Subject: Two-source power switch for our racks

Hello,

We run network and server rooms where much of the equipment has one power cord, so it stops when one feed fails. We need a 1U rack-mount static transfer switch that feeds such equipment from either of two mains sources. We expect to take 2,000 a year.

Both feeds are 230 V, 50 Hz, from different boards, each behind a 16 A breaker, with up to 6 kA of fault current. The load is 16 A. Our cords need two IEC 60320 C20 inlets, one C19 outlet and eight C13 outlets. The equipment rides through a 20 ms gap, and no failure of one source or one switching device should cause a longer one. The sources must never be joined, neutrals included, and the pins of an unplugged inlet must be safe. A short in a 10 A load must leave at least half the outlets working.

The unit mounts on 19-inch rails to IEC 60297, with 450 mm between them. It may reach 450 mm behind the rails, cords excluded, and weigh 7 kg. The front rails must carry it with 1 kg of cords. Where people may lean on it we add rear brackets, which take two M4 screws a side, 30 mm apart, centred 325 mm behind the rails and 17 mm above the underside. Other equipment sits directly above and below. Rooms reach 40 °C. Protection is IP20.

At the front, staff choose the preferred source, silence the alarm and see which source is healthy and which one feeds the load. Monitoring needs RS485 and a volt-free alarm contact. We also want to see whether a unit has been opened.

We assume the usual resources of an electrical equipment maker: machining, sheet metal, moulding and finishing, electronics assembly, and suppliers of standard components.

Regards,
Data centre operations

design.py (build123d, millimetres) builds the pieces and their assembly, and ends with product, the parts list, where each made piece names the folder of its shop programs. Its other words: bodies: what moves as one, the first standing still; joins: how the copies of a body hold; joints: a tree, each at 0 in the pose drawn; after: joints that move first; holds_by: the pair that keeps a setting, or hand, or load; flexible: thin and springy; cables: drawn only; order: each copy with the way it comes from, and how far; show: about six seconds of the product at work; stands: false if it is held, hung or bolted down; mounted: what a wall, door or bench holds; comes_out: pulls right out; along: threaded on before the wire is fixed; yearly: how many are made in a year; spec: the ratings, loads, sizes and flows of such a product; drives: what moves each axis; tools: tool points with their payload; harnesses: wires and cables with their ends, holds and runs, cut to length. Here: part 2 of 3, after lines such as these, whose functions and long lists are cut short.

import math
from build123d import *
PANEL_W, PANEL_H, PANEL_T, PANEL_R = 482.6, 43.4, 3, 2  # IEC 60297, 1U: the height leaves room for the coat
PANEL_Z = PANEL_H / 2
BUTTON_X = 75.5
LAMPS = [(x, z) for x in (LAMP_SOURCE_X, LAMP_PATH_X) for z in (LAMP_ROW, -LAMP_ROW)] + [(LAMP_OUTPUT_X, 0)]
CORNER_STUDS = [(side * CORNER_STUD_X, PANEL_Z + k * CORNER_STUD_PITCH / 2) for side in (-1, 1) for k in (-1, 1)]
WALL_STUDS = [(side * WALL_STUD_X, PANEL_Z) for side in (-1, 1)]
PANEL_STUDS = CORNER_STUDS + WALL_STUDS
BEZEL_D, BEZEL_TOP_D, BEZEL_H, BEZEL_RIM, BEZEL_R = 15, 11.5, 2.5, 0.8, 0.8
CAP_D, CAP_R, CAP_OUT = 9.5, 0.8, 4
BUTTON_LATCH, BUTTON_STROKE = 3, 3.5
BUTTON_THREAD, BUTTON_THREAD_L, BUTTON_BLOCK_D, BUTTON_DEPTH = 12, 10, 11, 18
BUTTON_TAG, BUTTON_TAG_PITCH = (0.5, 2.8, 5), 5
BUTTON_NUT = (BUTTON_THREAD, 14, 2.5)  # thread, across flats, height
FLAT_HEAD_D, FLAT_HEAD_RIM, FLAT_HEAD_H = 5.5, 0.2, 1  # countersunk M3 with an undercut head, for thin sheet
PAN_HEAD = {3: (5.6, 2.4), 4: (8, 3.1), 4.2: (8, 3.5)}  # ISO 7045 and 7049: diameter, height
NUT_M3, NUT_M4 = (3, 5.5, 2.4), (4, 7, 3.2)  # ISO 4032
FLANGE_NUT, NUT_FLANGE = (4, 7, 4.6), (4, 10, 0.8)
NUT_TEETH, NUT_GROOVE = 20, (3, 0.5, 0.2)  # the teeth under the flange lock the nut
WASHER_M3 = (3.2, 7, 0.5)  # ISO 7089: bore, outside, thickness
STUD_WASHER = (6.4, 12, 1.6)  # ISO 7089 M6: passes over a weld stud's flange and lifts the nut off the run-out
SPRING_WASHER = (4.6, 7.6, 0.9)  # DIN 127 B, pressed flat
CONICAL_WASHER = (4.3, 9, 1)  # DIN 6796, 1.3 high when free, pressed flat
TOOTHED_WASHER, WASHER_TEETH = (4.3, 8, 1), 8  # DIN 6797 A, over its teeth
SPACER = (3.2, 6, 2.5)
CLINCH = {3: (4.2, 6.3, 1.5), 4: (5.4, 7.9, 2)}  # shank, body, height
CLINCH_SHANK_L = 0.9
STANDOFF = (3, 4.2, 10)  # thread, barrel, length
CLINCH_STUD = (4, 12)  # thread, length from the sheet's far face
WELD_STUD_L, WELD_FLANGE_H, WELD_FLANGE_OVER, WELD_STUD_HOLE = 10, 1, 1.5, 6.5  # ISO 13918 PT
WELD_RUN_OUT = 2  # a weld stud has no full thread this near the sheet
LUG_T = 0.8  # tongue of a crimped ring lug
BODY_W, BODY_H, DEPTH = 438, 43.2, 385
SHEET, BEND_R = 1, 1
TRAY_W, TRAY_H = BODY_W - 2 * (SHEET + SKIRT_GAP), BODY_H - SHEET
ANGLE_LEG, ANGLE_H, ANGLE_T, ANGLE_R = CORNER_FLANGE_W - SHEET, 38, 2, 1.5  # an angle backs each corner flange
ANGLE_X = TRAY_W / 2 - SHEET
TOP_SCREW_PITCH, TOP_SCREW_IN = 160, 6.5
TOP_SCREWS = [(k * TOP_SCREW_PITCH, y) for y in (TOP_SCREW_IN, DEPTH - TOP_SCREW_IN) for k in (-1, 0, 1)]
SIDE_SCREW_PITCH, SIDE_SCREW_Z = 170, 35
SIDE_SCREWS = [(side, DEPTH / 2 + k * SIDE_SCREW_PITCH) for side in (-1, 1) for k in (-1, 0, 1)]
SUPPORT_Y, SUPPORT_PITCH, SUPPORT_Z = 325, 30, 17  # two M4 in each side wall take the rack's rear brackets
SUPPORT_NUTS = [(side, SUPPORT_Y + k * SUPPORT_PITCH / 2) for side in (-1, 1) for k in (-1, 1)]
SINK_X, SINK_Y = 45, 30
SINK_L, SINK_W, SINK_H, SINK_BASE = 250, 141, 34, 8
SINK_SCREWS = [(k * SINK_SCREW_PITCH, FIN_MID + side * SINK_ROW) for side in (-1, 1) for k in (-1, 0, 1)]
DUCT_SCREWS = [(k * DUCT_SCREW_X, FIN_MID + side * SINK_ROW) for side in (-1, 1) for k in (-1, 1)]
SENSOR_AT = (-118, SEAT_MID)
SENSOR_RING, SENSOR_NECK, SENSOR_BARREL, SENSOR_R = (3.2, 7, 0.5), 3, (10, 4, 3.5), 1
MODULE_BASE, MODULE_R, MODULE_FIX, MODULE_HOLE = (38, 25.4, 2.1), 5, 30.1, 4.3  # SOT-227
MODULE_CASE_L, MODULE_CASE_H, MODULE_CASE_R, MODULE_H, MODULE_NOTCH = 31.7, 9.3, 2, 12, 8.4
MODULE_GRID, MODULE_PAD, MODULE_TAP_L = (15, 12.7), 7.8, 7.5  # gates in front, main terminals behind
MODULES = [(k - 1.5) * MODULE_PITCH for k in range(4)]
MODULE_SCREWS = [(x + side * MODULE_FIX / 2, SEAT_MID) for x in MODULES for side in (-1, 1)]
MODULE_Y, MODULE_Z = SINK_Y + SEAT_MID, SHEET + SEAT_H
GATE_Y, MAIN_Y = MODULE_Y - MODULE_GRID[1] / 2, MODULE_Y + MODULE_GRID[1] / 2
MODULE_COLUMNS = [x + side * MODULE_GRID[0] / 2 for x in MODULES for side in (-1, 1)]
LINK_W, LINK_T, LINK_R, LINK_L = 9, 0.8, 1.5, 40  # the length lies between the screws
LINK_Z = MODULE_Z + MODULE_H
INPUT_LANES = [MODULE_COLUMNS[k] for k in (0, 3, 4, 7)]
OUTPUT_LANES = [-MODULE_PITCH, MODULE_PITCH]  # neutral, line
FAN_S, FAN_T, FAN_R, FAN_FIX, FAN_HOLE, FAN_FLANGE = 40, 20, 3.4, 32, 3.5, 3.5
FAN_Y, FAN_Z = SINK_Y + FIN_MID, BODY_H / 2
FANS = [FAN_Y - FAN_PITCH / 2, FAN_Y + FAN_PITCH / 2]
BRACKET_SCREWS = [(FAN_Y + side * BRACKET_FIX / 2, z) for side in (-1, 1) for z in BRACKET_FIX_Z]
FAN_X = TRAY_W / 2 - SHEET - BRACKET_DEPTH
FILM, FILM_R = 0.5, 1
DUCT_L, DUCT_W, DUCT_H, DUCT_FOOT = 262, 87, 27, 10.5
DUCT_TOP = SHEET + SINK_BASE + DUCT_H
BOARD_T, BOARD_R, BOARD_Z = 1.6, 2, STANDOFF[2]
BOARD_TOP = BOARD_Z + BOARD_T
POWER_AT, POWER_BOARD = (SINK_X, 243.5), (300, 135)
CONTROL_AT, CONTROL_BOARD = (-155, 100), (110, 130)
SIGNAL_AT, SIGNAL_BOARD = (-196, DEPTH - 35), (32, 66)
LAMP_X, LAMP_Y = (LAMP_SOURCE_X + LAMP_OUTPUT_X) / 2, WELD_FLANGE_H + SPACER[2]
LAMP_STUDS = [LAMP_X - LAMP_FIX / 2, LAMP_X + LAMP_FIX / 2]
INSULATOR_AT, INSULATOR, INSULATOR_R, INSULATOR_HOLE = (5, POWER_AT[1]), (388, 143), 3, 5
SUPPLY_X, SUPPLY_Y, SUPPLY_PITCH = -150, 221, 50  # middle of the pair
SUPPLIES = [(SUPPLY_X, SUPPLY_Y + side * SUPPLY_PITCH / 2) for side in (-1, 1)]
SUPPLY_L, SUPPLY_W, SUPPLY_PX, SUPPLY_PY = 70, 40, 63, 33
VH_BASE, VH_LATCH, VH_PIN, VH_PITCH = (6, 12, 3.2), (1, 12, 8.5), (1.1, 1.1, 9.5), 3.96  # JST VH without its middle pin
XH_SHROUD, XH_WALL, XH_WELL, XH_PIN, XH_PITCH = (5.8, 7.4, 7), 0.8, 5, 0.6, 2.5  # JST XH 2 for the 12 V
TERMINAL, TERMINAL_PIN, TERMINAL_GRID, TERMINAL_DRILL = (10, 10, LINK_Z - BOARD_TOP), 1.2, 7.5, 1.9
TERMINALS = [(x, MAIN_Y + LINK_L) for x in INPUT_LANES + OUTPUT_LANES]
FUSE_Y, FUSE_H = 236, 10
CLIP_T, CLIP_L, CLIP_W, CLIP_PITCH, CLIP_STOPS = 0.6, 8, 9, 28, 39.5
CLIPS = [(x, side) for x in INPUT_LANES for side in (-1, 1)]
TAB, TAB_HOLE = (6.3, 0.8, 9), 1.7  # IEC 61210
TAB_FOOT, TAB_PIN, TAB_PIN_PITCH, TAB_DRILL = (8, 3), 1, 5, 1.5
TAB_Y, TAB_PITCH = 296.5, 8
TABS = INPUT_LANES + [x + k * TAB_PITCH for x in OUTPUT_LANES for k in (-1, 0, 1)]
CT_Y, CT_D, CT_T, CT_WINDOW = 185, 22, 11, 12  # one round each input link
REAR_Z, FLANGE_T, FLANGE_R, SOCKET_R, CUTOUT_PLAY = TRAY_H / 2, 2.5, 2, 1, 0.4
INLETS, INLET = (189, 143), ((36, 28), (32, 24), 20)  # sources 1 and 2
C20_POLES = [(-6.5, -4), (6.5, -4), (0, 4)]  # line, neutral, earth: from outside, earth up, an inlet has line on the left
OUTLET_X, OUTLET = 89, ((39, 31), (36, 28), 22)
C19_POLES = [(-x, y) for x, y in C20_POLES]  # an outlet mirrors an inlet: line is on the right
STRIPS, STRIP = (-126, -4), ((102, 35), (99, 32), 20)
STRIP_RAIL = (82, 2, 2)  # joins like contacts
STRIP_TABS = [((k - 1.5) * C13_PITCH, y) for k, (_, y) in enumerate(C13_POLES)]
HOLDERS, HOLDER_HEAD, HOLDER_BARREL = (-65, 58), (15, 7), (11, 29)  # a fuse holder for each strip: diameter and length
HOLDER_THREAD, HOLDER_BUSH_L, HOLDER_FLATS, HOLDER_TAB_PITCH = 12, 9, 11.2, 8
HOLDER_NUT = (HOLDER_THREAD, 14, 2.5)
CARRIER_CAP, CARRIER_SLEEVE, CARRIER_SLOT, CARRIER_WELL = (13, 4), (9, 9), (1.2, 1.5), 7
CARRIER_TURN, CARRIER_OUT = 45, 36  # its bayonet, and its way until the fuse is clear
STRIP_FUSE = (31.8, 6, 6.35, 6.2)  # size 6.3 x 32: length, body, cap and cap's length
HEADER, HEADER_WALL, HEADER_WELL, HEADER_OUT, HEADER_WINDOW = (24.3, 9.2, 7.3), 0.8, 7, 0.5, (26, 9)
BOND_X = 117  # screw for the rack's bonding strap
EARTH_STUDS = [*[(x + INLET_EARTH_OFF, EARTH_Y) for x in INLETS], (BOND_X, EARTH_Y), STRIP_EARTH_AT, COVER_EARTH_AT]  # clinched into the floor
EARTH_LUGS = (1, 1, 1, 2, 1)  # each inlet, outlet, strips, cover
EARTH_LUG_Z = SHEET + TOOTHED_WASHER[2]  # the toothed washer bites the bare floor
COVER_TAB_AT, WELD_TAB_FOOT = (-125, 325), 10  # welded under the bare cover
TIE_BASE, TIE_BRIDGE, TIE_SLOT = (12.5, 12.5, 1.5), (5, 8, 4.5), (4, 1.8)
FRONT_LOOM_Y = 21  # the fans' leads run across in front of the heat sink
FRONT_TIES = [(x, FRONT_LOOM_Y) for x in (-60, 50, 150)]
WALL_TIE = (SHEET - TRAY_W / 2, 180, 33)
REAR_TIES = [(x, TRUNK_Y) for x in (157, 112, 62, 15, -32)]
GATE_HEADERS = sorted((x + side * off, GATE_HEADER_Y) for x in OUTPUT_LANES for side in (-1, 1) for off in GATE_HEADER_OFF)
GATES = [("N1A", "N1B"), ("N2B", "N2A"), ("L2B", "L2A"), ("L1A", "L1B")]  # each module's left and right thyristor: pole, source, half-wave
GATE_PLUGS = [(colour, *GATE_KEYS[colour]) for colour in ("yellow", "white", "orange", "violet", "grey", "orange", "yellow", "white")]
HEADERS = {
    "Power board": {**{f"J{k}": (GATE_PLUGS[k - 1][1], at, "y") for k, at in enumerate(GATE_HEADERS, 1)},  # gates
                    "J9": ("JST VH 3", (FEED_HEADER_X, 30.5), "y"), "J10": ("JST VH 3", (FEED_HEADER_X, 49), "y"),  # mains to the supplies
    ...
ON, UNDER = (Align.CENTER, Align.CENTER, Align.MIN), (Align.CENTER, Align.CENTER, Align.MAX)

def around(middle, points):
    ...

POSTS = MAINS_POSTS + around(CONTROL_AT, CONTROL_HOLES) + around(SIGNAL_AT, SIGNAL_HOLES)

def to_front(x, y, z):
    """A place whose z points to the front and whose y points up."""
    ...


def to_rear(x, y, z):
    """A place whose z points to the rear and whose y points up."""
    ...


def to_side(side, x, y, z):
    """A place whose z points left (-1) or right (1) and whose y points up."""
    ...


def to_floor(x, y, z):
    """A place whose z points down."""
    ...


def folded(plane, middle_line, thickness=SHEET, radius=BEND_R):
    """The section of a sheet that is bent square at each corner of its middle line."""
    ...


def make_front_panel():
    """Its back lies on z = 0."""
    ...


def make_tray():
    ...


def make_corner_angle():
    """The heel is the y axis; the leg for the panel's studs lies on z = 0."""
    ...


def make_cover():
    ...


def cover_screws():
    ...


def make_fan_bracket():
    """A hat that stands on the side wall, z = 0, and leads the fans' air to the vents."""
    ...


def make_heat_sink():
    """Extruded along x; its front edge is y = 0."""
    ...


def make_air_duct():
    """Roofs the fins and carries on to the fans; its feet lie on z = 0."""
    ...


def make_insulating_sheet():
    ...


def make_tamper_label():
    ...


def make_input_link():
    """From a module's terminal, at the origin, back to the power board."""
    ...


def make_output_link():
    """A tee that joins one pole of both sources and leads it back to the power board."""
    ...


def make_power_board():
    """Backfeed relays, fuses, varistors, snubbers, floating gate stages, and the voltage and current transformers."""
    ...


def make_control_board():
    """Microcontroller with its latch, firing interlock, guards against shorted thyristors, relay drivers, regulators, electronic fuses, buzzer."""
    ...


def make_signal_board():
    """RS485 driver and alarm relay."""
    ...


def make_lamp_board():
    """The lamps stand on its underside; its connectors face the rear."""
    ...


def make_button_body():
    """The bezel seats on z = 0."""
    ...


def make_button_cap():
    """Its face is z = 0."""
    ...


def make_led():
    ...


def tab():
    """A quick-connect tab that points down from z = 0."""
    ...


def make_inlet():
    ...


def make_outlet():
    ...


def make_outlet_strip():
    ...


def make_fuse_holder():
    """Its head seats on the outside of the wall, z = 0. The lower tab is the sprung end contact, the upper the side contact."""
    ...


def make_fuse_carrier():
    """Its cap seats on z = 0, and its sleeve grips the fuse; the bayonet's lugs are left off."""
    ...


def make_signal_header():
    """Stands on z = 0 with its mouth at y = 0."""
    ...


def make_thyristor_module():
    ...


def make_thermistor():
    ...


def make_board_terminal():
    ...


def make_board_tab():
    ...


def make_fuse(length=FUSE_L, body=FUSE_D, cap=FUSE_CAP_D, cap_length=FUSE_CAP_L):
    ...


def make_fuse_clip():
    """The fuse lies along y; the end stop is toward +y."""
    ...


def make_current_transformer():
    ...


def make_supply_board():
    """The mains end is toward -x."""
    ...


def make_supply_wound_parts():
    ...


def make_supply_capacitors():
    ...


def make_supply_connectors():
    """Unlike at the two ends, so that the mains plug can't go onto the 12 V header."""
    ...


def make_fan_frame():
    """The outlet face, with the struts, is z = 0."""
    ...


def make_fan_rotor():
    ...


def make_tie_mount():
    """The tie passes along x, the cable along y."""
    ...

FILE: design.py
# Bought: fasteners

def cross_recess(d):
    """The recess of a screw of that thread, down from z = 0."""
    with BuildPart() as recess:
        Cone(d / 6, d / 2, d / 2, align=UNDER)
        with GridLocations(1.25 * d, 1.25 * d, 2, 2):
            Box(d, d, 2 * d, mode=Mode.SUBTRACT)
    return recess.part


def make_pan_screw(d, length):
    head, high = PAN_HEAD[d]
    with BuildPart() as screw:
        Cylinder(head / 2, high, align=ON)
        fillet(screw.edges().sort_by(Axis.Z)[-1], high / 2)
        Cylinder(d / 2, length, align=UNDER)
        chamfer(screw.edges().sort_by(Axis.Z)[0], d / 8)
        with Locations((0, 0, high)):
            add(cross_recess(d), mode=Mode.SUBTRACT)
    return screw.part


def make_countersunk_screw(d, length):
    """The top of the head is z = 0."""
    neck = FLAT_HEAD_D / 2 - FLAT_HEAD_H + FLAT_HEAD_RIM
    with BuildPart() as screw:
        with BuildSketch(Plane.XZ):
            Polygon((0, 0), (0, -length), (d / 2, -length), (d / 2, -FLAT_HEAD_H), (neck, -FLAT_HEAD_H),
                    (FLAT_HEAD_D / 2, -FLAT_HEAD_RIM), (FLAT_HEAD_D / 2, 0), align=None)
        revolve(axis=Axis.Z)
        chamfer(screw.edges().filter_by(GeomType.CIRCLE).sort_by(Axis.Z)[0], d / 8)
        add(cross_recess(d), mode=Mode.SUBTRACT)
    return screw.part


def make_nut(d, flats, height):
    with BuildPart() as nut:
        with BuildSketch():
            RegularPolygon(flats / 2, 6, major_radius=False, rotation=30)
            Circle(d / 2, mode=Mode.SUBTRACT)
        extrude(amount=height)
    return nut.part


def make_flange_nut():
    with BuildPart() as nut:
        add(make_nut(*FLANGE_NUT))
        add(make_washer(*NUT_FLANGE))
        with PolarLocations(NUT_FLANGE[1] / 2, NUT_TEETH):
            Box(*NUT_GROOVE, align=ON, mode=Mode.SUBTRACT)
    return nut.part


def make_washer(bore, outside, thickness):
    with BuildPart() as washer:
        Cylinder(outside / 2, thickness, align=ON)
        Hole(bore / 2)
    return washer.part


def make_spring_washer():
    _, outside, thickness = SPRING_WASHER
    with BuildPart() as washer:
        add(make_washer(*SPRING_WASHER))
        with Locations(Location((outside / 2, 0, thickness / 2), (30, 0, 0))):
            Box(outside / 2, thickness / 3, 4 * thickness, mode=Mode.SUBTRACT)
    return washer.part


def make_toothed_washer():
    _, outside, thickness = TOOTHED_WASHER
    with BuildPart() as washer:
        add(make_washer(*TOOTHED_WASHER))
        with PolarLocations(outside / 2, WASHER_TEETH):
            Box(outside / 5, outside / 7, thickness, align=ON, mode=Mode.SUBTRACT)
    return washer.part


def make_clinch_nut(d):
    shank, body, high = CLINCH[d]
    with BuildPart() as nut:
        Cylinder(body / 2, high, align=ON)
        Cylinder(shank / 2, CLINCH_SHANK_L, align=UNDER)
        Hole(d / 2)
    return nut.part


def make_clinch_stud(d, length):
    """Its head lies flush in the sheet's far face, z = 0."""
    with BuildPart() as stud:
        Cylinder(d / 2, length, align=ON)
        chamfer(stud.edges().sort_by(Axis.Z)[-1], d / 8)
    return stud.part


def make_weld_stud(d):
    with BuildPart() as stud:
        Cylinder(d / 2, WELD_STUD_L, align=ON)
        chamfer(stud.edges().sort_by(Axis.Z)[-1], d / 8)
        Cylinder((d + WELD_FLANGE_OVER) / 2, WELD_FLANGE_H, align=ON)
    return stud.part


def make_earth_tab():
    """An angled quick-connect tab; its foot is welded to the sheet above z = 0."""
    wide, drop = TAB_FOOT
    with BuildPart() as blade:
        section = folded(Plane.XZ, [(WELD_TAB_FOOT, -TAB[1] / 2), (0, -TAB[1] / 2), (0, -drop)], TAB[1], TAB[1])
        extrude(section, wide / 2, both=True)
        with Locations(Location((0, 0, -drop), 90)):
            add(tab())
    return blade.part


# Places of what repeats
LINK_BOLTS = [(SINK_X + x, y) for x, y in [(x, MAIN_Y) for x in MODULE_COLUMNS] + TERMINALS]
TERMINAL_SEATS = [(x, y, LINK_Z + LINK_T) for x, y in LINK_BOLTS] + [(SINK_X + x, GATE_Y, LINK_Z + LUG_T) for x in MODULE_COLUMNS]
MODULE_SEATS = [(x, y, MODULE_Z + MODULE_BASE[2]) for x, y in around((SINK_X, SINK_Y), MODULE_SCREWS)]
EARTH_SEATS = [(x, y, EARTH_LUG_Z + lugs * LUG_T) for (x, y), lugs in zip(EARTH_STUDS, EARTH_LUGS)]
DUCT_SEATS = [(x, y, SHEET + SINK_BASE + FILM) for x, y in around((SINK_X, SINK_Y), DUCT_SCREWS)]
FAN_PLACES = [to_side(-1, FAN_X, y, FAN_Z) * Rot(0, 0, turn) for y, turn in zip(FANS, (0, 180))]
FAN_SCREWS = [(y + i * FAN_FIX / 2, FAN_Z + j * FAN_FIX / 2) for y in FANS for i in (-1, 1) for j in (-1, 1)]
BOARD_PLACES = {"Power board": Pos(*POWER_AT, BOARD_Z), "Control board": Pos(*CONTROL_AT, BOARD_Z),
                "Signal board": Pos(*SIGNAL_AT, BOARD_Z), "Lamp board": to_rear(LAMP_X, LAMP_Y, PANEL_Z)}
CAP_Y = -PANEL_T - BEZEL_H - CAP_OUT
CARRIER_Y = DEPTH + HOLDER_HEAD[1]
STRIP_FUSE_Y = CARRIER_Y - CARRIER_SLEEVE[1] + CARRIER_WELL - STRIP_FUSE[0] / 2

if __name__ == "__main__":
    button, cap, button_nut, led = make_button_body(), make_button_cap(), make_nut(*BUTTON_NUT), make_led()
    inlet, strip = make_inlet(), make_outlet_strip()
    holder, carrier, holder_nut, strip_fuse = make_fuse_holder(), make_fuse_carrier(), make_nut(*HOLDER_NUT), make_fuse(*STRIP_FUSE)
    module, input_link, output_link = make_thyristor_module(), make_input_link(), make_output_link()
    terminal, board_tab, fuse, clip = make_board_terminal(), make_board_tab(), make_fuse(), make_fuse_clip()
    supply, coils, cans, connectors = make_supply_board(), make_supply_wound_parts(), make_supply_capacitors(), make_supply_connectors()
    fan_frame, fan_rotor, tie_mount = make_fan_frame(), make_fan_rotor(), make_tie_mount()
    case_screw, sink_screw, board_screw = make_countersunk_screw(3, 5), make_countersunk_screw(3, 8), make_pan_screw(3, 6)
    terminal_screw, module_screw, fan_screw = make_pan_screw(4, 8), make_pan_screw(4, 10), make_pan_screw(4.2, 9.5)
    nut_m3, nut_m4, clinch_nut, standoff = make_nut(*NUT_M3), make_nut(*NUT_M4), make_clinch_nut(3), make_washer(*STANDOFF)
    washer, spacer, spring_washer, toothed = make_washer(*WASHER_M3), make_washer(*SPACER), make_spring_washer(), make_toothed_washer()
    stud_m4, stud_m3, flange_nut = make_weld_stud(4), make_weld_stud(3), make_flange_nut()
    corner_angle, stud_washer, current_transformer = make_corner_angle(), make_washer(*STUD_WASHER), make_current_transformer()
    earth_stud, clinch_nut_m4, conical_washer = make_clinch_stud(*CLINCH_STUD), make_clinch_nut(4), make_washer(*CONICAL_WASHER)

    assembly = Compound(children=[
        Location() * make_tray(),  # Tray-1
        *[to_rear(side * ANGLE_X, SHEET, PANEL_Z) * Rot(0, 0, 90 - 90 * side) * corner_angle for side in (-1, 1)],  # Corner angle
        Location() * make_cover(),  # Cover-1
        Pos(*COVER_TAB_AT, TRAY_H) * make_earth_tab(),  # Earth tab-1
        Pos(0, TOP_SCREW_IN, BODY_H) * make_tamper_label(),  # Tamper label-1
        to_front(0, 0, PANEL_Z) * make_front_panel(),  # Front panel-1
        to_front(-BUTTON_X, -PANEL_T, PANEL_Z) * button,  # Transfer switch-1
        to_front(-BUTTON_X, CAP_Y + BUTTON_LATCH, PANEL_Z) * cap,  # Transfer button-1
        to_rear(-BUTTON_X, 0, PANEL_Z) * button_nut,  # Transfer switch nut-1
        to_front(BUTTON_X, -PANEL_T, PANEL_Z) * button,  # Mute switch-1
        to_front(BUTTON_X, CAP_Y, PANEL_Z) * cap,  # Mute button-1
        to_rear(BUTTON_X, 0, PANEL_Z) * button_nut,  # Mute switch nut-1
        BOARD_PLACES["Lamp board"] * make_lamp_board(),  # Lamp board-1
        *[to_front(x, LAMP_Y, PANEL_Z + z) * led for x, z in LAMPS],  # LED

        *[to_rear(x, DEPTH, REAR_Z) * inlet for x in INLETS],  # Inlet
        to_rear(OUTLET_X, DEPTH, REAR_Z) * make_outlet(),  # Outlet-1
        *[to_rear(x, DEPTH, REAR_Z) * strip for x in STRIPS],  # Outlet strip
        *[to_rear(x, DEPTH, REAR_Z) * holder for x in HOLDERS],  # Fuse holder
        *[to_front(x, DEPTH - SHEET, REAR_Z) * holder_nut for x in HOLDERS],  # Fuse holder nut
        *[to_rear(x, CARRIER_Y, REAR_Z) * carrier for x in HOLDERS],  # Fuse carrier
        *[to_rear(x, STRIP_FUSE_Y, REAR_Z) * strip_fuse for x in HOLDERS],  # Outlet fuse

        Pos(SINK_X, SINK_Y, SHEET) * make_heat_sink(),  # Heat sink-1
        Pos(SINK_X, FAN_Y, SHEET + SINK_BASE) * make_air_duct(),  # Air duct-1
        *[Pos(SINK_X + x, MODULE_Y, MODULE_Z) * module for x in MODULES],  # Thyristor module
        Pos(SINK_X + SENSOR_AT[0], MODULE_Y, MODULE_Z) * make_thermistor(),  # Thermistor-1
        *[Pos(SINK_X + x, MAIN_Y, LINK_Z) * input_link for x in INPUT_LANES],  # Input link
        *[Pos(SINK_X + x, MAIN_Y, LINK_Z) * output_link for x in OUTPUT_LANES],  # Output link
        to_side(-1, TRAY_W / 2 - SHEET, FAN_Y, FAN_Z) * make_fan_bracket(),  # Fan bracket-1
        *[place * fan_frame for place in FAN_PLACES],  # Fan frame
        *[place * fan_rotor for place in FAN_PLACES],  # Fan rotor

        Pos(*INSULATOR_AT, SHEET) * make_insulating_sheet(),  # Insulating sheet-1
        BOARD_PLACES["Power board"] * make_power_board(),  # Power board-1
        *[Pos(SINK_X + x, y, BOARD_TOP) * terminal for x, y in TERMINALS],  # Board terminal
        *[Pos(SINK_X + x, TAB_Y, BOARD_TOP) * board_tab for x in TABS],  # Board tab
        *[Location((SINK_X + x, FUSE_Y + side * CLIP_PITCH / 2, BOARD_TOP), 90 - 90 * side) * clip for x, side in CLIPS],  # Fuse clip
        *[to_front(SINK_X + x, FUSE_Y, BOARD_TOP + FUSE_H) * fuse for x in INPUT_LANES],  # Fuse
        *[Pos(SINK_X + x, CT_Y, BOARD_TOP) * current_transformer for x in INPUT_LANES],  # Current transformer
        *[Location((x, y, BOARD_Z), 180) * supply for x, y in SUPPLIES],  # Supply board
        *[Location((x, y, BOARD_Z), 180) * coils for x, y in SUPPLIES],  # Supply coils
        *[Location((x, y, BOARD_Z), 180) * cans for x, y in SUPPLIES],  # Supply capacitors
        *[Location((x, y, BOARD_Z), 180) * connectors for x, y in SUPPLIES],  # Supply connectors
        BOARD_PLACES["Control board"] * make_control_board(),  # Control board-1
        BOARD_PLACES["Signal board"] * make_signal_board(),  # Signal board-1
        Pos(SIGNAL_AT[0], DEPTH + HEADER_OUT, BOARD_TOP) * make_signal_header(),  # Signal header-1
        *[Location((x, y, SHEET), 90) * tie_mount for x, y in REAR_TIES + FRONT_TIES],  # Tie mount
        to_side(1, *WALL_TIE) * Rot(0, 0, 90) * tie_mount,  # Tie mount-9

        *[to_floor(x, y, TRAY_H - SHEET) * clinch_nut for x, y in TOP_SCREWS],  # Clinch nut
        *[to_side(-side, side * (TRAY_W / 2 - SHEET), y, SIDE_SCREW_Z) * clinch_nut for side, y in SIDE_SCREWS],  # Clinch nut
        *[to_side(-1, TRAY_W / 2 - 2 * SHEET, y, z) * clinch_nut for y, z in BRACKET_SCREWS],  # Clinch nut
        to_front(BOND_X, DEPTH - SHEET, REAR_Z) * clinch_nut_m4,  # Bonding nut-1
        *[to_side(-side, side * (TRAY_W / 2 - SHEET), y, SUPPORT_Z) * clinch_nut_m4 for side, y in SUPPORT_NUTS],  # Support nut
        *[Pos(x, y) * standoff for x, y in POSTS],  # Standoff
        *[Pos(x, y) * earth_stud for x, y in EARTH_STUDS],  # Earth stud
        *[to_rear(x, 0, z) * stud_m4 for x, z in PANEL_STUDS],  # Panel stud
        *[to_rear(x, 0, PANEL_Z) * stud_m3 for x in LAMP_STUDS],  # Board stud
        *[to_rear(x, WELD_FLANGE_H, PANEL_Z) * spacer for x in LAMP_STUDS],  # Spacer
        *[to_rear(x, LAMP_Y + BOARD_T + WASHER_M3[2], PANEL_Z) * nut_m3 for x in LAMP_STUDS],  # Nut M3
        *[Pos(x, y, SHEET) * toothed for x, y in EARTH_STUDS],  # Toothed washer
        to_rear(BOND_X, DEPTH, REAR_Z) * toothed,  # Toothed washer-6
        *[to_rear(x, SHEET, z) * stud_washer for x, z in WALL_STUDS],  # Stud washer
        *[to_rear(x, SHEET + ANGLE_T, z) * flange_nut for x, z in CORNER_STUDS],  # Flange nut
        *[to_rear(x, SHEET + STUD_WASHER[2], z) * flange_nut for x, z in WALL_STUDS],  # Flange nut
        *[Pos(x, y, z + CONICAL_WASHER[2]) * nut_m4 for x, y, z in EARTH_SEATS],  # Nut M4
        *[Pos(*seat) * spring_washer for seat in MODULE_SEATS],  # Lock washer
        *[Pos(*seat) * conical_washer for seat in EARTH_SEATS + TERMINAL_SEATS],  # Conical washer
        *[Pos(x, y, z + CONICAL_WASHER[2]) * terminal_screw for x, y, z in TERMINAL_SEATS],  # Terminal screw
        to_rear(BOND_X, DEPTH + TOOTHED_WASHER[2], REAR_Z) * terminal_screw,  # Bonding screw-1
        *[Pos(x, y, z + SPRING_WASHER[2]) * module_screw for x, y, z in MODULE_SEATS],  # Module screw
        *[Pos(*seat) * washer for seat in DUCT_SEATS],  # Washer
        *[to_rear(x, LAMP_Y + BOARD_T, PANEL_Z) * washer for x in LAMP_STUDS],  # Washer
        *[Pos(x, y, BOARD_TOP) * board_screw for x, y in POSTS],  # Pan screw
        *[Pos(x, y, z + WASHER_M3[2]) * board_screw for x, y, z in DUCT_SEATS],  # Pan screw
        Pos(SINK_X + SENSOR_AT[0], MODULE_Y, MODULE_Z + SENSOR_RING[2]) * board_screw,  # Pan screw-35
        *[to_side(1, FAN_X + SHEET, y, z) * fan_screw for y, z in FAN_SCREWS],  # Tapping screw
        *[to_floor(x, y, 0) * sink_screw for x, y in around((SINK_X, SINK_Y), SINK_SCREWS)],  # Floor screw
        *[place * case_screw for place in cover_screws()],  # Case screw
        *[to_side(1, TRAY_W / 2, y, z) * case_screw for y, z in BRACKET_SCREWS],  # Case screw
    ])


def each(piece, first, last):
    return [f"{piece}-{k}" for k in range(first, last + 1)]


def joined(copies, base, how):
    return [[copy, base, how] for copy in copies]


def put(copies, way, travel):
    return {"put": copies, "from": way, "travel": travel}


def thread(male, d, pitch, z0, z1, x=0, y=0):
    return {"male": male, "d": d, "pitch": pitch, "from": [x, y, z0], "to": [x, y, z1]}


def weld_stud(d, pitch, grams):
    return {"bought": f"weld stud M{d} x {WELD_STUD_L}, ISO 13918 PT, steel 4.8, copper plated", "material": "mild steel S235",
            "finish": "copper plated steel", "grams": grams, "threads": [thread(True, d, pitch, WELD_RUN_OUT, WELD_STUD_L)]}


def rear_tab(copy, x, depth, pole):
    """A receptacle that lies flat on a tab behind the rear wall."""
    return {"on": copy, "by": "spade 6.3", "at": [x - pole[0], DEPTH - depth - TAB[2] / 2, REAR_Z + pole[1]], "out": FRONT, "row": RIGHT}


def board_flag(k):
    """A flag receptacle on a tab of the power board."""
    return {"on": f"Board tab-{k}", "by": "flag 6.3", "at": [SINK_X + TABS[k - 1], TAB_Y + TAB[0] / 2, BOARD_TOP + TAB_FOOT[1] + TAB[2] / 2], "out": REAR}

def earth_lug(k, layer, angle):
    """A ring lug on an earth stud, turned by angle from the front toward the right."""
    return {"on": f"Earth stud-{k}", "by": "ring M4", "at": [*EARTH_STUDS[k - 1], EARTH_LUG_Z + layer * LUG_T],
            "out": [math.sin(math.radians(angle)), -math.cos(math.radians(angle)), 0], "row": ABOVE}


def plug(board, ref, **more):
    """The plug in a header of a board."""
    plane = Plane(BOARD_PLACES[board])
    return {"board": f"{board}-1", "ref": ref, "row": list(plane.x_dir if HEADERS[board][ref][2] == "x" else plane.y_dir), **more}


def header_at(board, ref):
    return Plane(BOARD_PLACES[board]).from_local_coords(HEADERS[board][ref][1])


def supply_plug(k, end):
    """The plug at a supply's mains (1) or 12 V (-1) end."""
    x, y = SUPPLIES[k - 1]
    kind, mouth = ("JST VH 3", VH_BASE[2]) if end > 0 else ("JST XH 2", XH_SHROUD[2])
    return {"on": f"Supply connectors-{k}", "by": kind, "at": [x + end * SUPPLY_PX / 2, y, BOARD_TOP + mouth], "out": ABOVE, "row": REAR}


def gate_lead(k):
    """The two sources have unlike housings, and in any wrong header that a plug fits and reaches it meets a dead pin."""
    (module, side), (colour, _, pin) = divmod(k - 1, 2), GATE_PLUGS[k - 1]
    x = SINK_X + MODULE_COLUMNS[k - 1]
    return {"name": f"Gate lead {k}", "after": "Input link-4",
            "ends": {"gate": {"on": f"Thyristor module-{module + 1}", "by": "ring M4", "at": [x, GATE_Y, LINK_Z], "out": FRONT, "row": ABOVE},
                     "board": plug("Power board", f"J{k}", keyed="by housing, pin and length")},
            "runs": [["gate", GATE_LEAD_L, [(x + header_at("Power board", f"J{k}").X) / 2, MODULE_Y, GATE_LEAD_Z], "board"]],
            "wires": [[f"G_{GATES[module][side]}", f"board.{pin}", "gate.1", f"AWG22 {colour} PTFE 600 V", 0.1]]}


def ribbon(board):
    nets = RIBBONS[board].split()
    return {"kind": f"ribbon {len(nets)}-way", "from": "far", "to": "control",
            "cores": [[net, str(pin), str(pin), "grey" if pin > 1 else "red", 0.25] for pin, net in enumerate(nets, 1)]}


def ribbon_way(board, ref, control_ref, rise_y):
    """A ribbon rises over the duct, is folded to the left there, and drops to its header on the control board."""
    x, y = header_at(board, ref).X, header_at("Control board", control_ref).Y
    return [[x, rise_y, OVER_DUCT], [x, y, OVER_DUCT], [RIBBON_DROP_X, y, OVER_DUCT]]


THIN_LOOM_H = TIE_BRIDGE[2] + 1.7  # middle of a few thin wires on a tie mount
TRUNK_ACROSS = (5, 9, 10, 9, 8)  # the mains loom at each of its ties
FAN_LEAD_X, FAN_LEAD_Z = 168, DUCT_TOP + 1.3  # taped across the duct
FEED_LEAD_X, FEED_LEAD_Y, FEED_LEAD_Z = -108, (246, 270), 35  # bent down clear of the cover on their way to the supplies
OVER_DUCT, RIBBON_DROP_X = (DUCT_TOP + TRAY_H) / 2, -112
GATE_LEAD_L, GATE_LEAD_Z = 72, 33  # arched over the modules' screws
LEFT, RIGHT, FRONT, REAR, BELOW, ABOVE = [-1, 0, 0], [1, 0, 0], [0, -1, 0], [0, 1, 0], [0, 0, -1], [0, 0, 1]
CASE_PAINT = "#27272a paint"
LATCHING = "plastic push button switch 12 mm, latching, 1 A"
MOMENTARY = "plastic push button switch 12 mm, momentary, 1 A"
FUSE_HOLDER = "panel fuse holder 6.3 x 32, 250 V 16 A, shock-safe, bayonet carrier, M12 bush"
FAN = "axial fan 40 x 40 x 20 with brushless motor, 12 V 1.2 W, 7000 rpm, 15 m3/h"
SUPPLY = "open frame power supply 230 V to 12 V, 1.25 A, 15 W"
LINE, NEUTRAL, EARTH = "AWG12 brown 600 V", "AWG12 blue 600 V", "AWG12 green-yellow 600 V"
RIBBONS = {  # nets from pin 1 on; A carries the positive half-wave, B the negative; ON is low once both poles block
    "Power board": "GND FIRE_1A FIRE_1B FIRE_2A FIRE_2B ON_1A ON_1B ON_2A ON_2B DROP_1 DROP_2 +12V_1 +12V_1 +12V_2 +12V_2"
                   " COIL_1 COIL_2 GND V_2 V_1 V_OUT I_L1 I_L2 V_REF I_N2 I_N1",
    "Lamp board": "+5V_LAMP LED_S1 LED_S2 LED_P1 LED_P2 LED_OUT GND TRANSFER MUTE GND",
    "Signal board": "+12V_SIG GND TXD GND RXD DE GND HEALTHY GND +12V_SIG",
}
HOLDER_IN, HOLDER_OUT = (0, -HOLDER_TAB_PITCH / 2), (0, HOLDER_TAB_PITCH / 2)
SOCKETS = {"in1": ("Inlet-1", INLETS[0], INLET[2], C20_POLES), "in2": ("Inlet-2", INLETS[1], INLET[2], C20_POLES),
           "out": ("Outlet-1", OUTLET_X, OUTLET[2], C19_POLES),
           **{f"strip{k}": (f"Outlet strip-{k}", x, STRIP[2] + STRIP_RAIL[2], STRIP_TABS) for k, x in enumerate(STRIPS, 1)}}
BARREL_THREAD = [thread(True, BUTTON_THREAD, 0.75, 0, -BUTTON_THREAD_L)]
BARREL_NUT_THREAD = [thread(False, BUTTON_THREAD, 0.75, 0, BUTTON_NUT[2])]

product = {
    "name": "Rack-mount static transfer switch, 1U, 230 V 16 A",
    "yearly": 2000,
    "pieces": {
        "Front panel": {"folder": "front_panel", "material": "structural steel S355", "finish": CASE_PAINT},
        "Tray": {"folder": "tray", "material": "steel DC01", "finish": CASE_PAINT},
        "Corner angle": {"folder": "corner_angle", "material": "steel DC01", "finish": CASE_PAINT},
        "Cover": {"folder": "cover", "material": "steel DC01", "finish": CASE_PAINT},
        "Tamper label": {"folder": "tamper_label", "material": "polyester film", "finish": "white plastic"},
        "Fan bracket": {"folder": "fan_bracket", "material": "galvanised steel DX51D", "finish": "zinc steel"},
        "Heat sink": {"folder": "heat_sink", "material": "aluminium 6063-T6", "finish": "aluminium"},
        "Air duct": {"folder": "air_duct", "material": "PC V0", "finish": "clear"},
        "Insulating sheet": {"folder": "insulating_sheet", "material": "PC V0", "finish": "#e6e4da plastic"},
        "Input link": {"folder": "input_link", "material": "copper ETP", "finish": "tin"},
        "Output link": {"folder": "output_link", "material": "copper ETP", "finish": "tin"},
        "Power board": {"folder": "power_board", "material": "FR4", "finish": "green circuit board"},
        "Control board": {"folder": "control_board", "material": "FR4", "finish": "green circuit board"},
        "Signal board": {"folder": "signal_board", "material": "FR4", "finish": "green circuit board"},
        "Lamp board": {"folder": "lamp_board", "material": "FR4", "finish": "green circuit board"},

        "Transfer switch": {"bought": LATCHING, "material": "PA6", "finish": "black plastic", "grams": 3, "threads": BARREL_THREAD},
        "Transfer button": {"bought": LATCHING, "material": "ABS", "finish": "#10be5c plastic", "grams": 0.5},
        "Transfer switch nut": {"bought": LATCHING, "material": "brass", "finish": "nickel", "grams": 1.1, "threads": BARREL_NUT_THREAD},
        "Mute switch": {"bought": MOMENTARY, "material": "PA6", "finish": "black plastic", "grams": 3, "threads": BARREL_THREAD},
        "Mute button": {"bought": MOMENTARY, "material": "ABS", "finish": "#f02814 plastic", "grams": 0.5},
        "Mute switch nut": {"bought": MOMENTARY, "material": "brass", "finish": "nickel", "grams": 1.1, "threads": BARREL_NUT_THREAD},
        "LED": {"bought": "LED 5", "finish": "#5c5f57 plastic"},  # a clear lens, dark until it lights green
        "Inlet": {"bought": "IEC appliance inlet C20, 250 V 16 A, snap-in, for walls to 1.5", "material": "PA6", "finish": "black plastic", "grams": 16},
        "Outlet": {"bought": "IEC appliance outlet C19, 250 V 16 A, snap-in, for walls to 1.5", "material": "PA6", "finish": "black plastic", "grams": 22},
        "Outlet strip": {"bought": "IEC appliance outlet C13, 4-way, 250 V 10 A, snap-in, for walls to 1.5", "material": "PA6", "finish": "black plastic", "grams": 55},
        "Fuse holder": {"bought": FUSE_HOLDER, "material": "PBT-GF30", "finish": "black plastic", "grams": 7,
                        "threads": [thread(True, HOLDER_THREAD, 1, 0, -HOLDER_BUSH_L)]},
        "Fuse carrier": {"bought": FUSE_HOLDER, "material": "PBT-GF30", "finish": "dark grey plastic", "grams": 1.5},
        "Fuse holder nut": {"bought": FUSE_HOLDER, "material": "brass", "finish": "nickel", "grams": 1.1,
                            "threads": [thread(False, HOLDER_THREAD, 1, 0, HOLDER_NUT[2])]},
        "Outlet fuse": {"bought": "cartridge fuse 6x32 FF 10 A 500 V, breaks 20 kA, clears within 60 A2s at 260 V", "material": "ceramic",
                        "finish": "white ceramic", "grams": 2.5},
        "Signal header": {"bought": "pluggable terminal header 3.81, 6 poles, right angle", "material": "PA6", "finish": "green plastic", "grams": 2},
        "Thyristor module": {"bought": "thyristor module SOT-227, anti-parallel pair, 1600 V 110 A, 3000 A2s, gate trigger 40 mA, isolated base, loss 17.5 W",
                             "material": "epoxy moulding compound", "finish": "black plastic", "grams": 30,
                             "threads": [thread(False, 4, 0.7, MODULE_H, MODULE_H - MODULE_TAP_L, i * MODULE_GRID[0] / 2, j * MODULE_GRID[1] / 2)
                                         for i in (-1, 1) for j in (-1, 1)]},
        "Thermistor": {"bought": "NTC thermistor 10k in a ring lug M3, with leads", "material": "copper", "finish": "tin", "grams": 1},
        "Board terminal": {"bought": "PCB power terminal M4, 10 x 10 x 9, 4 pins, 50 A", "material": "brass", "finish": "tin", "grams": 6.5,
                           "threads": [thread(False, 4, 0.7, TERMINAL[2], TERMINAL[2] - MODULE_TAP_L)]},
        "Board tab": {"bought": "PCB quick-connect tab 6.3 x 0.8, 25 A", "material": "brass", "finish": "tin", "grams": 0.6},
        "Fuse clip": {"bought": "PCB fuse clip 10.3 with end stop, 30 A", "material": "phosphor bronze", "finish": "tin", "grams": 2, "flexible": True},
        "Fuse": {"bought": "semiconductor fuse 10x38 gR 30 A 690 V, melts from 95 A2s, clears within 400 A2s at 260 V", "material": "ceramic",
                 "finish": "white ceramic", "grams": 8},
        "Current transformer": {"bought": "PCB ring current transformer 30 A, 1000:1, nanocrystalline, 4 kV, window 12", "material": "PBT-GF30",
                                "finish": "black plastic", "grams": 12},
        "Supply board": {"bought": SUPPLY, "material": "circuit board", "finish": "green circuit board", "grams": 9.8},
        "Supply coils": {"bought": SUPPLY, "material": "ferrite and copper wire", "finish": "yellow tape", "grams": 24},
        "Supply capacitors": {"bought": SUPPLY, "material": "aluminium, sleeved", "finish": "black sleeve", "grams": 9.6},
        "Supply connectors": {"bought": SUPPLY, "material": "nylon", "finish": "white nylon", "grams": 2},
        "Fan frame": {"bought": FAN, "material": "PBT-GF30", "finish": "black plastic", "grams": 16.2},
        "Fan rotor": {"bought": FAN, "material": "PBT-GF30", "finish": "dark grey plastic", "grams": 11.2},
        "Tie mount": {"bought": "self-adhesive cable tie mount 12.5 x 12.5", "material": "PA6", "finish": "white plastic", "grams": 0.4},

        "Clinch nut": {"bought": "CLINCH M3"},
        "Bonding nut": {"bought": "CLINCH M4"},
        "Support nut": {"bought": "CLINCH M4"},
        "Standoff": {"bought": "STANDOFF M3x10"},
        "Earth stud": {"bought": "STUD M4x12"},
        "Earth tab": {"bought": "weld-on quick-connect tab 6.3 x 0.8, angled, steel, copper plated", "material": "mild steel S235",
                      "finish": "copper plated steel", "grams": 0.9},
        "Panel stud": weld_stud(4, 0.7, grams=0.9),
        "Board stud": weld_stud(3, 0.5, grams=0.5),
        "Spacer": {"bought": "round spacer M3 x 2.5, bore 3.2, outside 6, nylon", "material": "PA6", "finish": "white plastic", "grams": 0.06},
        "Nut M3": {"bought": "ISO4032 M3"},
        "Nut M4": {"bought": "ISO4032 M4"},
        "Flange nut": {"bought": "serrated flange nut M4, class 8, zinc plated", "material": "steel, class 8", "finish": "zinc steel", "grams": 1.46,
                       "threads": [thread(False, 4, 0.7, 0, FLANGE_NUT[2])]},
        "Washer": {"bought": "ISO7089 M3"},
        "Stud washer": {"bought": "ISO7089 M6"},
        "Lock washer": {"bought": "spring lock washer M4, DIN 127 B, 4.1 x 7.6 x 0.9", "material": "zinc steel", "finish": "zinc steel", "grams": 0.19},
        "Conical washer": {"bought": "conical spring washer M4, DIN 6796, 4.3 x 9 x 1", "material": "zinc steel", "finish": "zinc steel", "grams": 0.38},
        "Toothed washer": {"bought": "toothed lock washer M4, DIN 6797 A", "material": "zinc steel", "finish": "zinc steel", "grams": 0.15},
        # All M3 screws have a nylon locking patch
        "Pan screw": {"bought": "ISO7045 M3x6"},
        "Terminal screw": {"bought": "ISO7045 M4x8"},
        "Bonding screw": {"bought": "ISO7045 M4x8"},
        "Module screw": {"bought": "ISO7045 M4x10"},
        "Tapping screw": {"bought": "TAPPING 4.2x9.5"},
        "Case screw": {"bought": "countersunk screw M3 x 5, undercut head, cross recess", "material": "cold-heading steel C10C", "finish": "nickel",
                       "grams": 0.3, "threads": [thread(True, 3, 0.5, -FLAT_HEAD_H, -5)]},
        "Floor screw": {"bought": "countersunk screw M3 x 8, undercut head, cross recess", "material": "cold-heading steel C10C", "finish": "nickel",
                        "grams": 0.45, "threads": [thread(True, 3, 0.5, -FLAT_HEAD_H, -8)]},
    },
    "bodies": {
        "case": ["Tray-1"],
        "transfer button": ["Transfer button-1"],
        "mute button": ["Mute button-1"],
        **{f"fuse carrier {k}": [f"Fuse carrier-{k}", f"Outlet fuse-{k}"] for k in (1, 2)},
        **{f"rotor {k}": [f"Fan rotor-{k}"] for k in (1, 2)},
    },
    "joins": [
        *joined(each("Clinch nut", 1, 12) + each("Standoff", 1, len(POSTS)) + ["Bonding nut-1"], "Tray-1", "press"),  # self-clinching
        *joined(each("Support nut", 1, len(SUPPORT_NUTS)) + each("Earth stud", 1, len(EARTH_STUDS)), "Tray-1", "press"),  # self-clinching
        *joined(each("Clinch nut", 13, 16), "Fan bracket-1", "press"),  # self-clinching
        *joined(each("Panel stud", 1, len(PANEL_STUDS)) + each("Board stud", 1, 2), "Front panel-1", "weld"),  # capacitor discharge
        ["Earth tab-1", "Cover-1", "weld"],  # capacitor discharge
        *joined(each("Corner angle", 1, 2), "Tray-1", "weld"),  # two spot welds each, to the side wall
        *joined(each("Inlet", 1, 2) + each("Outlet strip", 1, 2) + ["Outlet-1"], "Tray-1", "snap"),
        *joined(each("LED", 1, 5), "Lamp board-1", "solder"),
        *joined(each("Board terminal", 1, 6) + each("Board tab", 1, 10) + each("Fuse clip", 1, 8) + each("Current transformer", 1, 4),
                "Power board-1", "solder"),
        ["Signal header-1", "Signal board-1", "solder"],
        *[[f"Fuse clip-{k}", f"Fuse-{(k + 1) // 2}", "clamp"] for k in range(1, 9)],
        *[[f"Outlet fuse-{k}", f"Fuse carrier-{k}", "press"] for k in (1, 2)],  # pushed into the carrier's sprung sleeve
        *joined(each("Tie mount", 1, 9) + ["Insulating sheet-1"], "Tray-1", "glue"),  # adhesive tape
        ["Tamper label-1", "Cover-1", "glue"],  # self-adhesive
    ],
    "joints": [
        {"name": "transfer", "type": "slide", "on": "case", "moves": "transfer button", "at": [-BUTTON_X, CAP_Y + BUTTON_LATCH, PANEL_Z],
         "axis": REAR, "range": [-BUTTON_LATCH, BUTTON_STROKE - BUTTON_LATCH], "holds_by": ["Transfer switch-1", "Transfer button-1"]},
        {"name": "mute", "type": "slide", "on": "case", "moves": "mute button", "at": [BUTTON_X, CAP_Y, PANEL_Z], "axis": REAR, "range": [0, BUTTON_STROKE]},
        *[{"name": f"carrier {k}", "type": "turn-slide", "on": "case", "moves": f"fuse carrier {k}", "at": [x, CARRIER_Y, REAR_Z], "axis": REAR,
           "range": [0, CARRIER_OUT], "comes_out": True, "holds_by": [f"Fuse holder-{k}", f"Fuse carrier-{k}"]} for k, x in enumerate(HOLDERS, 1)],
        *[{"name": f"fan {k}", "type": "hinge", "on": "case", "moves": f"rotor {k}", "at": [FAN_X - FAN_T / 2, y, FAN_Z], "axis": LEFT}
          for k, y in enumerate(FANS, 1)],
    ],
    "drives": [{"joint": f"fan {k}", "by": [f"Fan frame-{k}", f"Fan rotor-{k}"], "rated": 0.0004, "peak": 0.0008, "speed": 42000, "brake": False}
               for k in (1, 2)],  # the torques are estimates for a motor of 1.2 W
    # Source 1, 230 V 16 A: Inlet-1, mains loom, two relays, Fuse-4 (L) and Fuse-1 (N), links, current transformers and modules 4 and 1.
    # Source 2, 230 V 16 A: Inlet-2, mains loom, two relays, Fuse-3 (L) and Fuse-2 (N), links, current transformers and modules 3 and 2.
    # Each feeder has a 16 A breaker upstream, which guards cord and loom; the controller warns above 16 A and stops firing on a lasting 110%.
    # The gR fuses guard the thyristors: at 6 kA they pass 400 A2s at most, where a module bears 1060 for so short a time.
    # Each source feeds its own supply ahead of its relays, through two 2 A fuses that break 10 kA. That supply alone feeds, by ribbon,
    #   the source's relays (0.23 A to pull in, then 0.13 A) and its four gate converters (0.21 A), so that no fault of one path stops the other.
    # The relays open when that supply falls under 10 V, or when the control board's guard finds current in a shorted thyristor of
    #   either pole, backfeed included.
    # Output, 16 A: output links, mains loom, Outlet-1; each strip through a 10 A fuse in the rear wall, which clears before the main fuses melt.
    # Gates, 80 mA each: floating stages on the power board, a lead and a plug for each gate; the cathodes return through the links.
    # 12 V 1.25 A from each supply to its own 5 V regulator (0.12 A) and three electronic fuses of 0.25 A on the control board, one for
    #   each fan (0.1 A, own leads) and one for the buzzer and, by ribbon, the signal board (0.13 A). Diodes join the supplies behind these.
    # 5 V from the control board: thermistor (own leads), and by ribbon the lamps and the couplers of the gate stages.
    # Earth: each socket and the cover have their own lead to a stud on the tray, and each inlet a stud to itself; panel and heat sink
    #   are screwed to the tray on masked faces.
    # The low-voltage ground is bonded to the case at the control board's front left screw.
    # Both buttons are inputs of the controller and plug into the lamp board.
    "harnesses": [
        {"name": "Earth leads", "after": "Toothed washer-1",
         "ends": {**{name: rear_tab(copy, x, depth, poles[2]) for name, (copy, x, depth, poles) in SOCKETS.items()},
                  "e1": earth_lug(1, 0, -10), "e2": earth_lug(2, 0, -10), "e3": earth_lug(3, 0, -30), "e4": earth_lug(4, 0, -70), "e5": earth_lug(4, 1, 70)},
         "runs": [["in1", 47, "e1"], ["in2", 47, "e2"], ["out", 47, "e3"], ["strip1", 65, "e4"], ["strip2", 67, "e5"]],
         "wires": [["PE", f"{name}.1", f"e{k}.1", EARTH] for k, name in enumerate(SOCKETS, 1)]},
        {"name": "Cover earth lead", "after": "Toothed washer-1",
         "ends": {"stud": earth_lug(5, 0, 0),
                  "cover": {"on": "Earth tab-1", "by": "flag 6.3", "out": FRONT,
                            "at": [COVER_TAB_AT[0], COVER_TAB_AT[1] - TAB[0] / 2, TRAY_H - TAB_FOOT[1] - TAB[2] / 2]}},
         "runs": [["stud", 130, "cover"]],
         "wires": [["PE", "stud.1", "cover.1", EARTH]]},
        {"name": "Mains loom", "after": "Fuse-1",
         "ends": {**{name + pole: rear_tab(copy, x, depth, at) for name, (copy, x, depth, poles) in SOCKETS.items() for pole, at in zip("LN", poles)},
                  **{f"fuse{k}{name}": rear_tab(f"Fuse holder-{k}", x, HOLDER_BARREL[1], at)
                     for k, x in enumerate(HOLDERS, 1) for name, at in (("in", HOLDER_IN), ("out", HOLDER_OUT))},
                  **{f"tab{k}": board_flag(k) for k in range(1, len(TABS) + 1)}},
         "holds": {f"t{k}": {"tie": f"Tie mount-{k}", "at": [x, y, SHEET + TIE_BRIDGE[2] + across / 2], "along": RIGHT}
                   for k, ((x, y), across) in enumerate(zip(REAR_TIES, TRUNK_ACROSS), 1)},
         "runs": [["in1N", 42, "t1", 46, "t2", 52, "t3", 49, "t4", 49, "t5", 36, "tab1"],
                  ["in2N", 41, "t2"], ["in2L", 52, "t2"], ["t2", 58, "tab3"], ["tab8", 49, "t3"], ["outN", 47, "t3"], ["t3", 53, "tab2"],
                  ["t4", 37, "tab7"], ["t5", 45, "fuse1in"],
                  ["in1L", 80, "tab4"], ["tab10", 57, "outL"], ["tab9", 66, "fuse2in"], ["tab6", 52, "strip2N"], ["tab5", 115, "strip1N"],
                  ["fuse1out", 48, "strip1L"], ["fuse2out", 48, "strip2L"]],
         "wires": [["L1", "in1L.1", "tab4.1", LINE, 16], ["N1", "in1N.1", "tab1.1", NEUTRAL, 16],
                   ["L2", "in2L.1", "tab3.1", LINE, 16], ["N2", "in2N.1", "tab2.1", NEUTRAL, 16],
                   ["L_OUT", "tab10.1", "outL.1", LINE, 16], ["N_OUT", "tab7.1", "outN.1", NEUTRAL, 16],
                   ["L_OUT", "tab8.1", "fuse1in.1", LINE, 10], ["L_A", "fuse1out.1", "strip1L.1", LINE, 10], ["N_OUT", "tab5.1", "strip1N.1", NEUTRAL, 10],
                   ["L_OUT", "tab9.1", "fuse2in.1", LINE, 10], ["L_B", "fuse2out.1", "strip2L.1", LINE, 10], ["N_OUT", "tab6.1", "strip2N.1", NEUTRAL, 10]]},
        *[gate_lead(k) for k in range(1, len(GATE_HEADERS) + 1)],
        *[{"name": f"Supply feed {k}", "after": "Fuse-1",
           "ends": {"board": plug("Power board", f"J{8 + k}", keyed="by length"), "supply": supply_plug(k, 1)},
           "runs": [{"via": ["board", length, [FEED_LEAD_X, y, FEED_LEAD_Z], "supply"], "dressed": True}],
           "wires": [[f"L{k}_AUX", "board.1", "supply.1", "AWG22 brown 600 V", 0.1], [f"N{k}_AUX", "board.3", "supply.3", "AWG22 blue 600 V", 0.1]]}
          for k, length, y in zip((1, 2), (90, 61), FEED_LEAD_Y)],
        *[{"name": f"Supply output {k}", "after": "Fuse-1",
           "ends": {"supply": supply_plug(k, -1), "board": plug("Control board", f"J{6 - k}")},
           "holds": holds,
           "runs": [{"via": ["supply", *way, "board"], "cover": "twisted"}],
           "wires": [[f"+12V_{k}", "supply.1", "board.1", "AWG22 red", 1.25], ["GND", "supply.2", "board.3", "AWG22 black", 1.25]]}
          for k, way, holds in ((1, [60], {}),
                                (2, [85, "wall", 55],
                                 {"wall": {"tie": "Tie mount-9", "at": [WALL_TIE[0] + THIN_LOOM_H, *WALL_TIE[1:]], "along": REAR}}))],
        {"name": "Fan leads", "after": "Fuse-1",
         "ends": {**{f"fan{k}": {"on": f"Fan frame-{k}", "by": "lead", "at": [FAN_X - FAN_FLANGE / 2, y + way[1] * FAN_S / 2, FAN_Z], "out": way, "row": ABOVE}
                     for k, y, way in zip((1, 2), FANS, (FRONT, REAR))},
                  **{f"board{k}": plug("Control board", f"J{5 + k}", keyed="interchangeable") for k in (1, 2)}},
         "holds": {**{f"t{k}": {"tie": f"Tie mount-{len(REAR_TIES) + k}", "at": [x, y, SHEET + THIN_LOOM_H], "along": RIGHT}
                      for k, (x, y) in enumerate(FRONT_TIES, 1)},
                   **{f"d{k}": {"by": "tape", "on": "Air duct-1", "at": [FAN_LEAD_X, y, FAN_LEAD_Z], "along": REAR} for k, y in enumerate(FANS, 1)}},
         "runs": [["fan2", 75, [FAN_X - FAN_T, FAN_Y + DUCT_W / 2 + DUCT_FOOT, DUCT_TOP], "d2", 42, "d1", 80, [FAN_LEAD_X, SINK_Y, DUCT_TOP], "t3"],
                  ["fan1", 70, "t3", 101, "t2", 111, "t1", 75, "board1"], ["t1", 80, "board2"]],
         "wires": [[net, f"board{k}.{pin}", f"fan{k}.{pin}", f"AWG26 {colour}", 0.1]
                   for k in (1, 2) for net, pin, colour in ((f"+12V_FAN{k}", 1, "red"), ("GND", 2, "black"))]},
        {"name": "Thermistor leads", "after": "Fuse-1",
         "ends": {"ntc": {"on": "Thermistor-1", "by": "lead", "out": LEFT, "row": REAR,
                          "at": [SINK_X + SENSOR_AT[0] - SENSOR_NECK - SENSOR_BARREL[0], MODULE_Y, MODULE_Z + SENSOR_BARREL[2] / 2]},
                  "board": plug("Control board", "J8")},
         "runs": [["ntc", 70, "board"]],
         "wires": [["NTC", "board.1", "ntc.1", "AWG26 black", 0.001], ["GND", "board.2", "ntc.2", "AWG26 black", 0.001]]},
        *[{"name": f"{name} leads", "after": "Flange nut-1",
           "ends": {"switch": {"on": f"{name} switch-1", "by": "solder", "at": [x, BUTTON_DEPTH + BUTTON_TAG[2] - PANEL_T, PANEL_Z],
                               "out": REAR, "row": RIGHT, "pitch": BUTTON_TAG_PITCH},
                    "board": plug("Lamp board", ref, keyed="by length")},
           "runs": [{"via": ["switch", length, "board"], "cover": "twisted"}],
           "wires": [[name.upper(), "board.1", "switch.1", "AWG26 white", 0.005], ["GND", "board.2", "switch.2", "AWG26 black", 0.005]]}
          for name, x, ref, length in (("Transfer", -BUTTON_X, "J2", 60), ("Mute", BUTTON_X, "J3", 90))],
        *[{"name": f"{board} ribbon", "after": "Fuse-1",
           "ends": {"far": plug(board, ref, exit=way), "control": plug("Control board", control_ref, exit=RIGHT, keyed="by length")},
           "runs": [{"via": ["far", length, *ribbon_way(board, ref, control_ref, rise_y), "control"], "dressed": True}],
           "cables": [ribbon(board)]}
          for board, ref, way, control_ref, length, rise_y in (("Power board", "J11", FRONT, "J1", 157, GATE_Y),
                                                               ("Lamp board", "J1", ABOVE, "J2", 189, FRONT_LOOM_Y))],
        {"name": "Signal board ribbon", "after": "Fuse-1",
         "ends": {"far": plug("Signal board", "J1", exit=FRONT), "control": plug("Control board", "J3", exit=REAR, keyed="by length")},
         "holds": {"floor": {"by": "tape", "on": "Tray-1", "at": [SIGNAL_AT[0], SUPPLY_Y, 2 * SHEET], "along": FRONT, "row": LEFT}},
         "runs": [["far", 113, "floor", 82, "control"]],
         "cables": [ribbon("Signal board")]},
    ],
    "order": [
        {"put": ["Tray-1"]},
        put(each("Corner angle", 1, 2), ABOVE, 45),  # pinned through the studs' holes and clamped into the corner for welding
        {"put": each("Clinch nut", 1, 3), "path": [[0, 0, -3], [0, 15, 0], [0, 0, 10]]},
        {"put": each("Clinch nut", 4, 6), "path": [[0, 0, -3], [0, -15, 0], [0, 0, 10]]},
        {"put": each("Clinch nut", 7, 9) + each("Support nut", 1, 2), "path": [[5, 0, 0], [0, 0, 35]]},
        {"put": each("Clinch nut", 10, 12) + each("Support nut", 3, 4), "path": [[-5, 0, 0], [0, 0, 35]]},
        {"put": ["Bonding nut-1"], "path": [[0, -20, 0], [0, 0, 30]]},
        put(each("Standoff", 1, len(POSTS)), BELOW, 15),
        put(each("Earth stud", 1, len(EARTH_STUDS)), BELOW, 15),  # the tray is coated with its hardware in

        {"group": "lamps", "steps": [{"put": ["Lamp board-1"]}, put(each("LED", 1, 5), FRONT, 10)]},
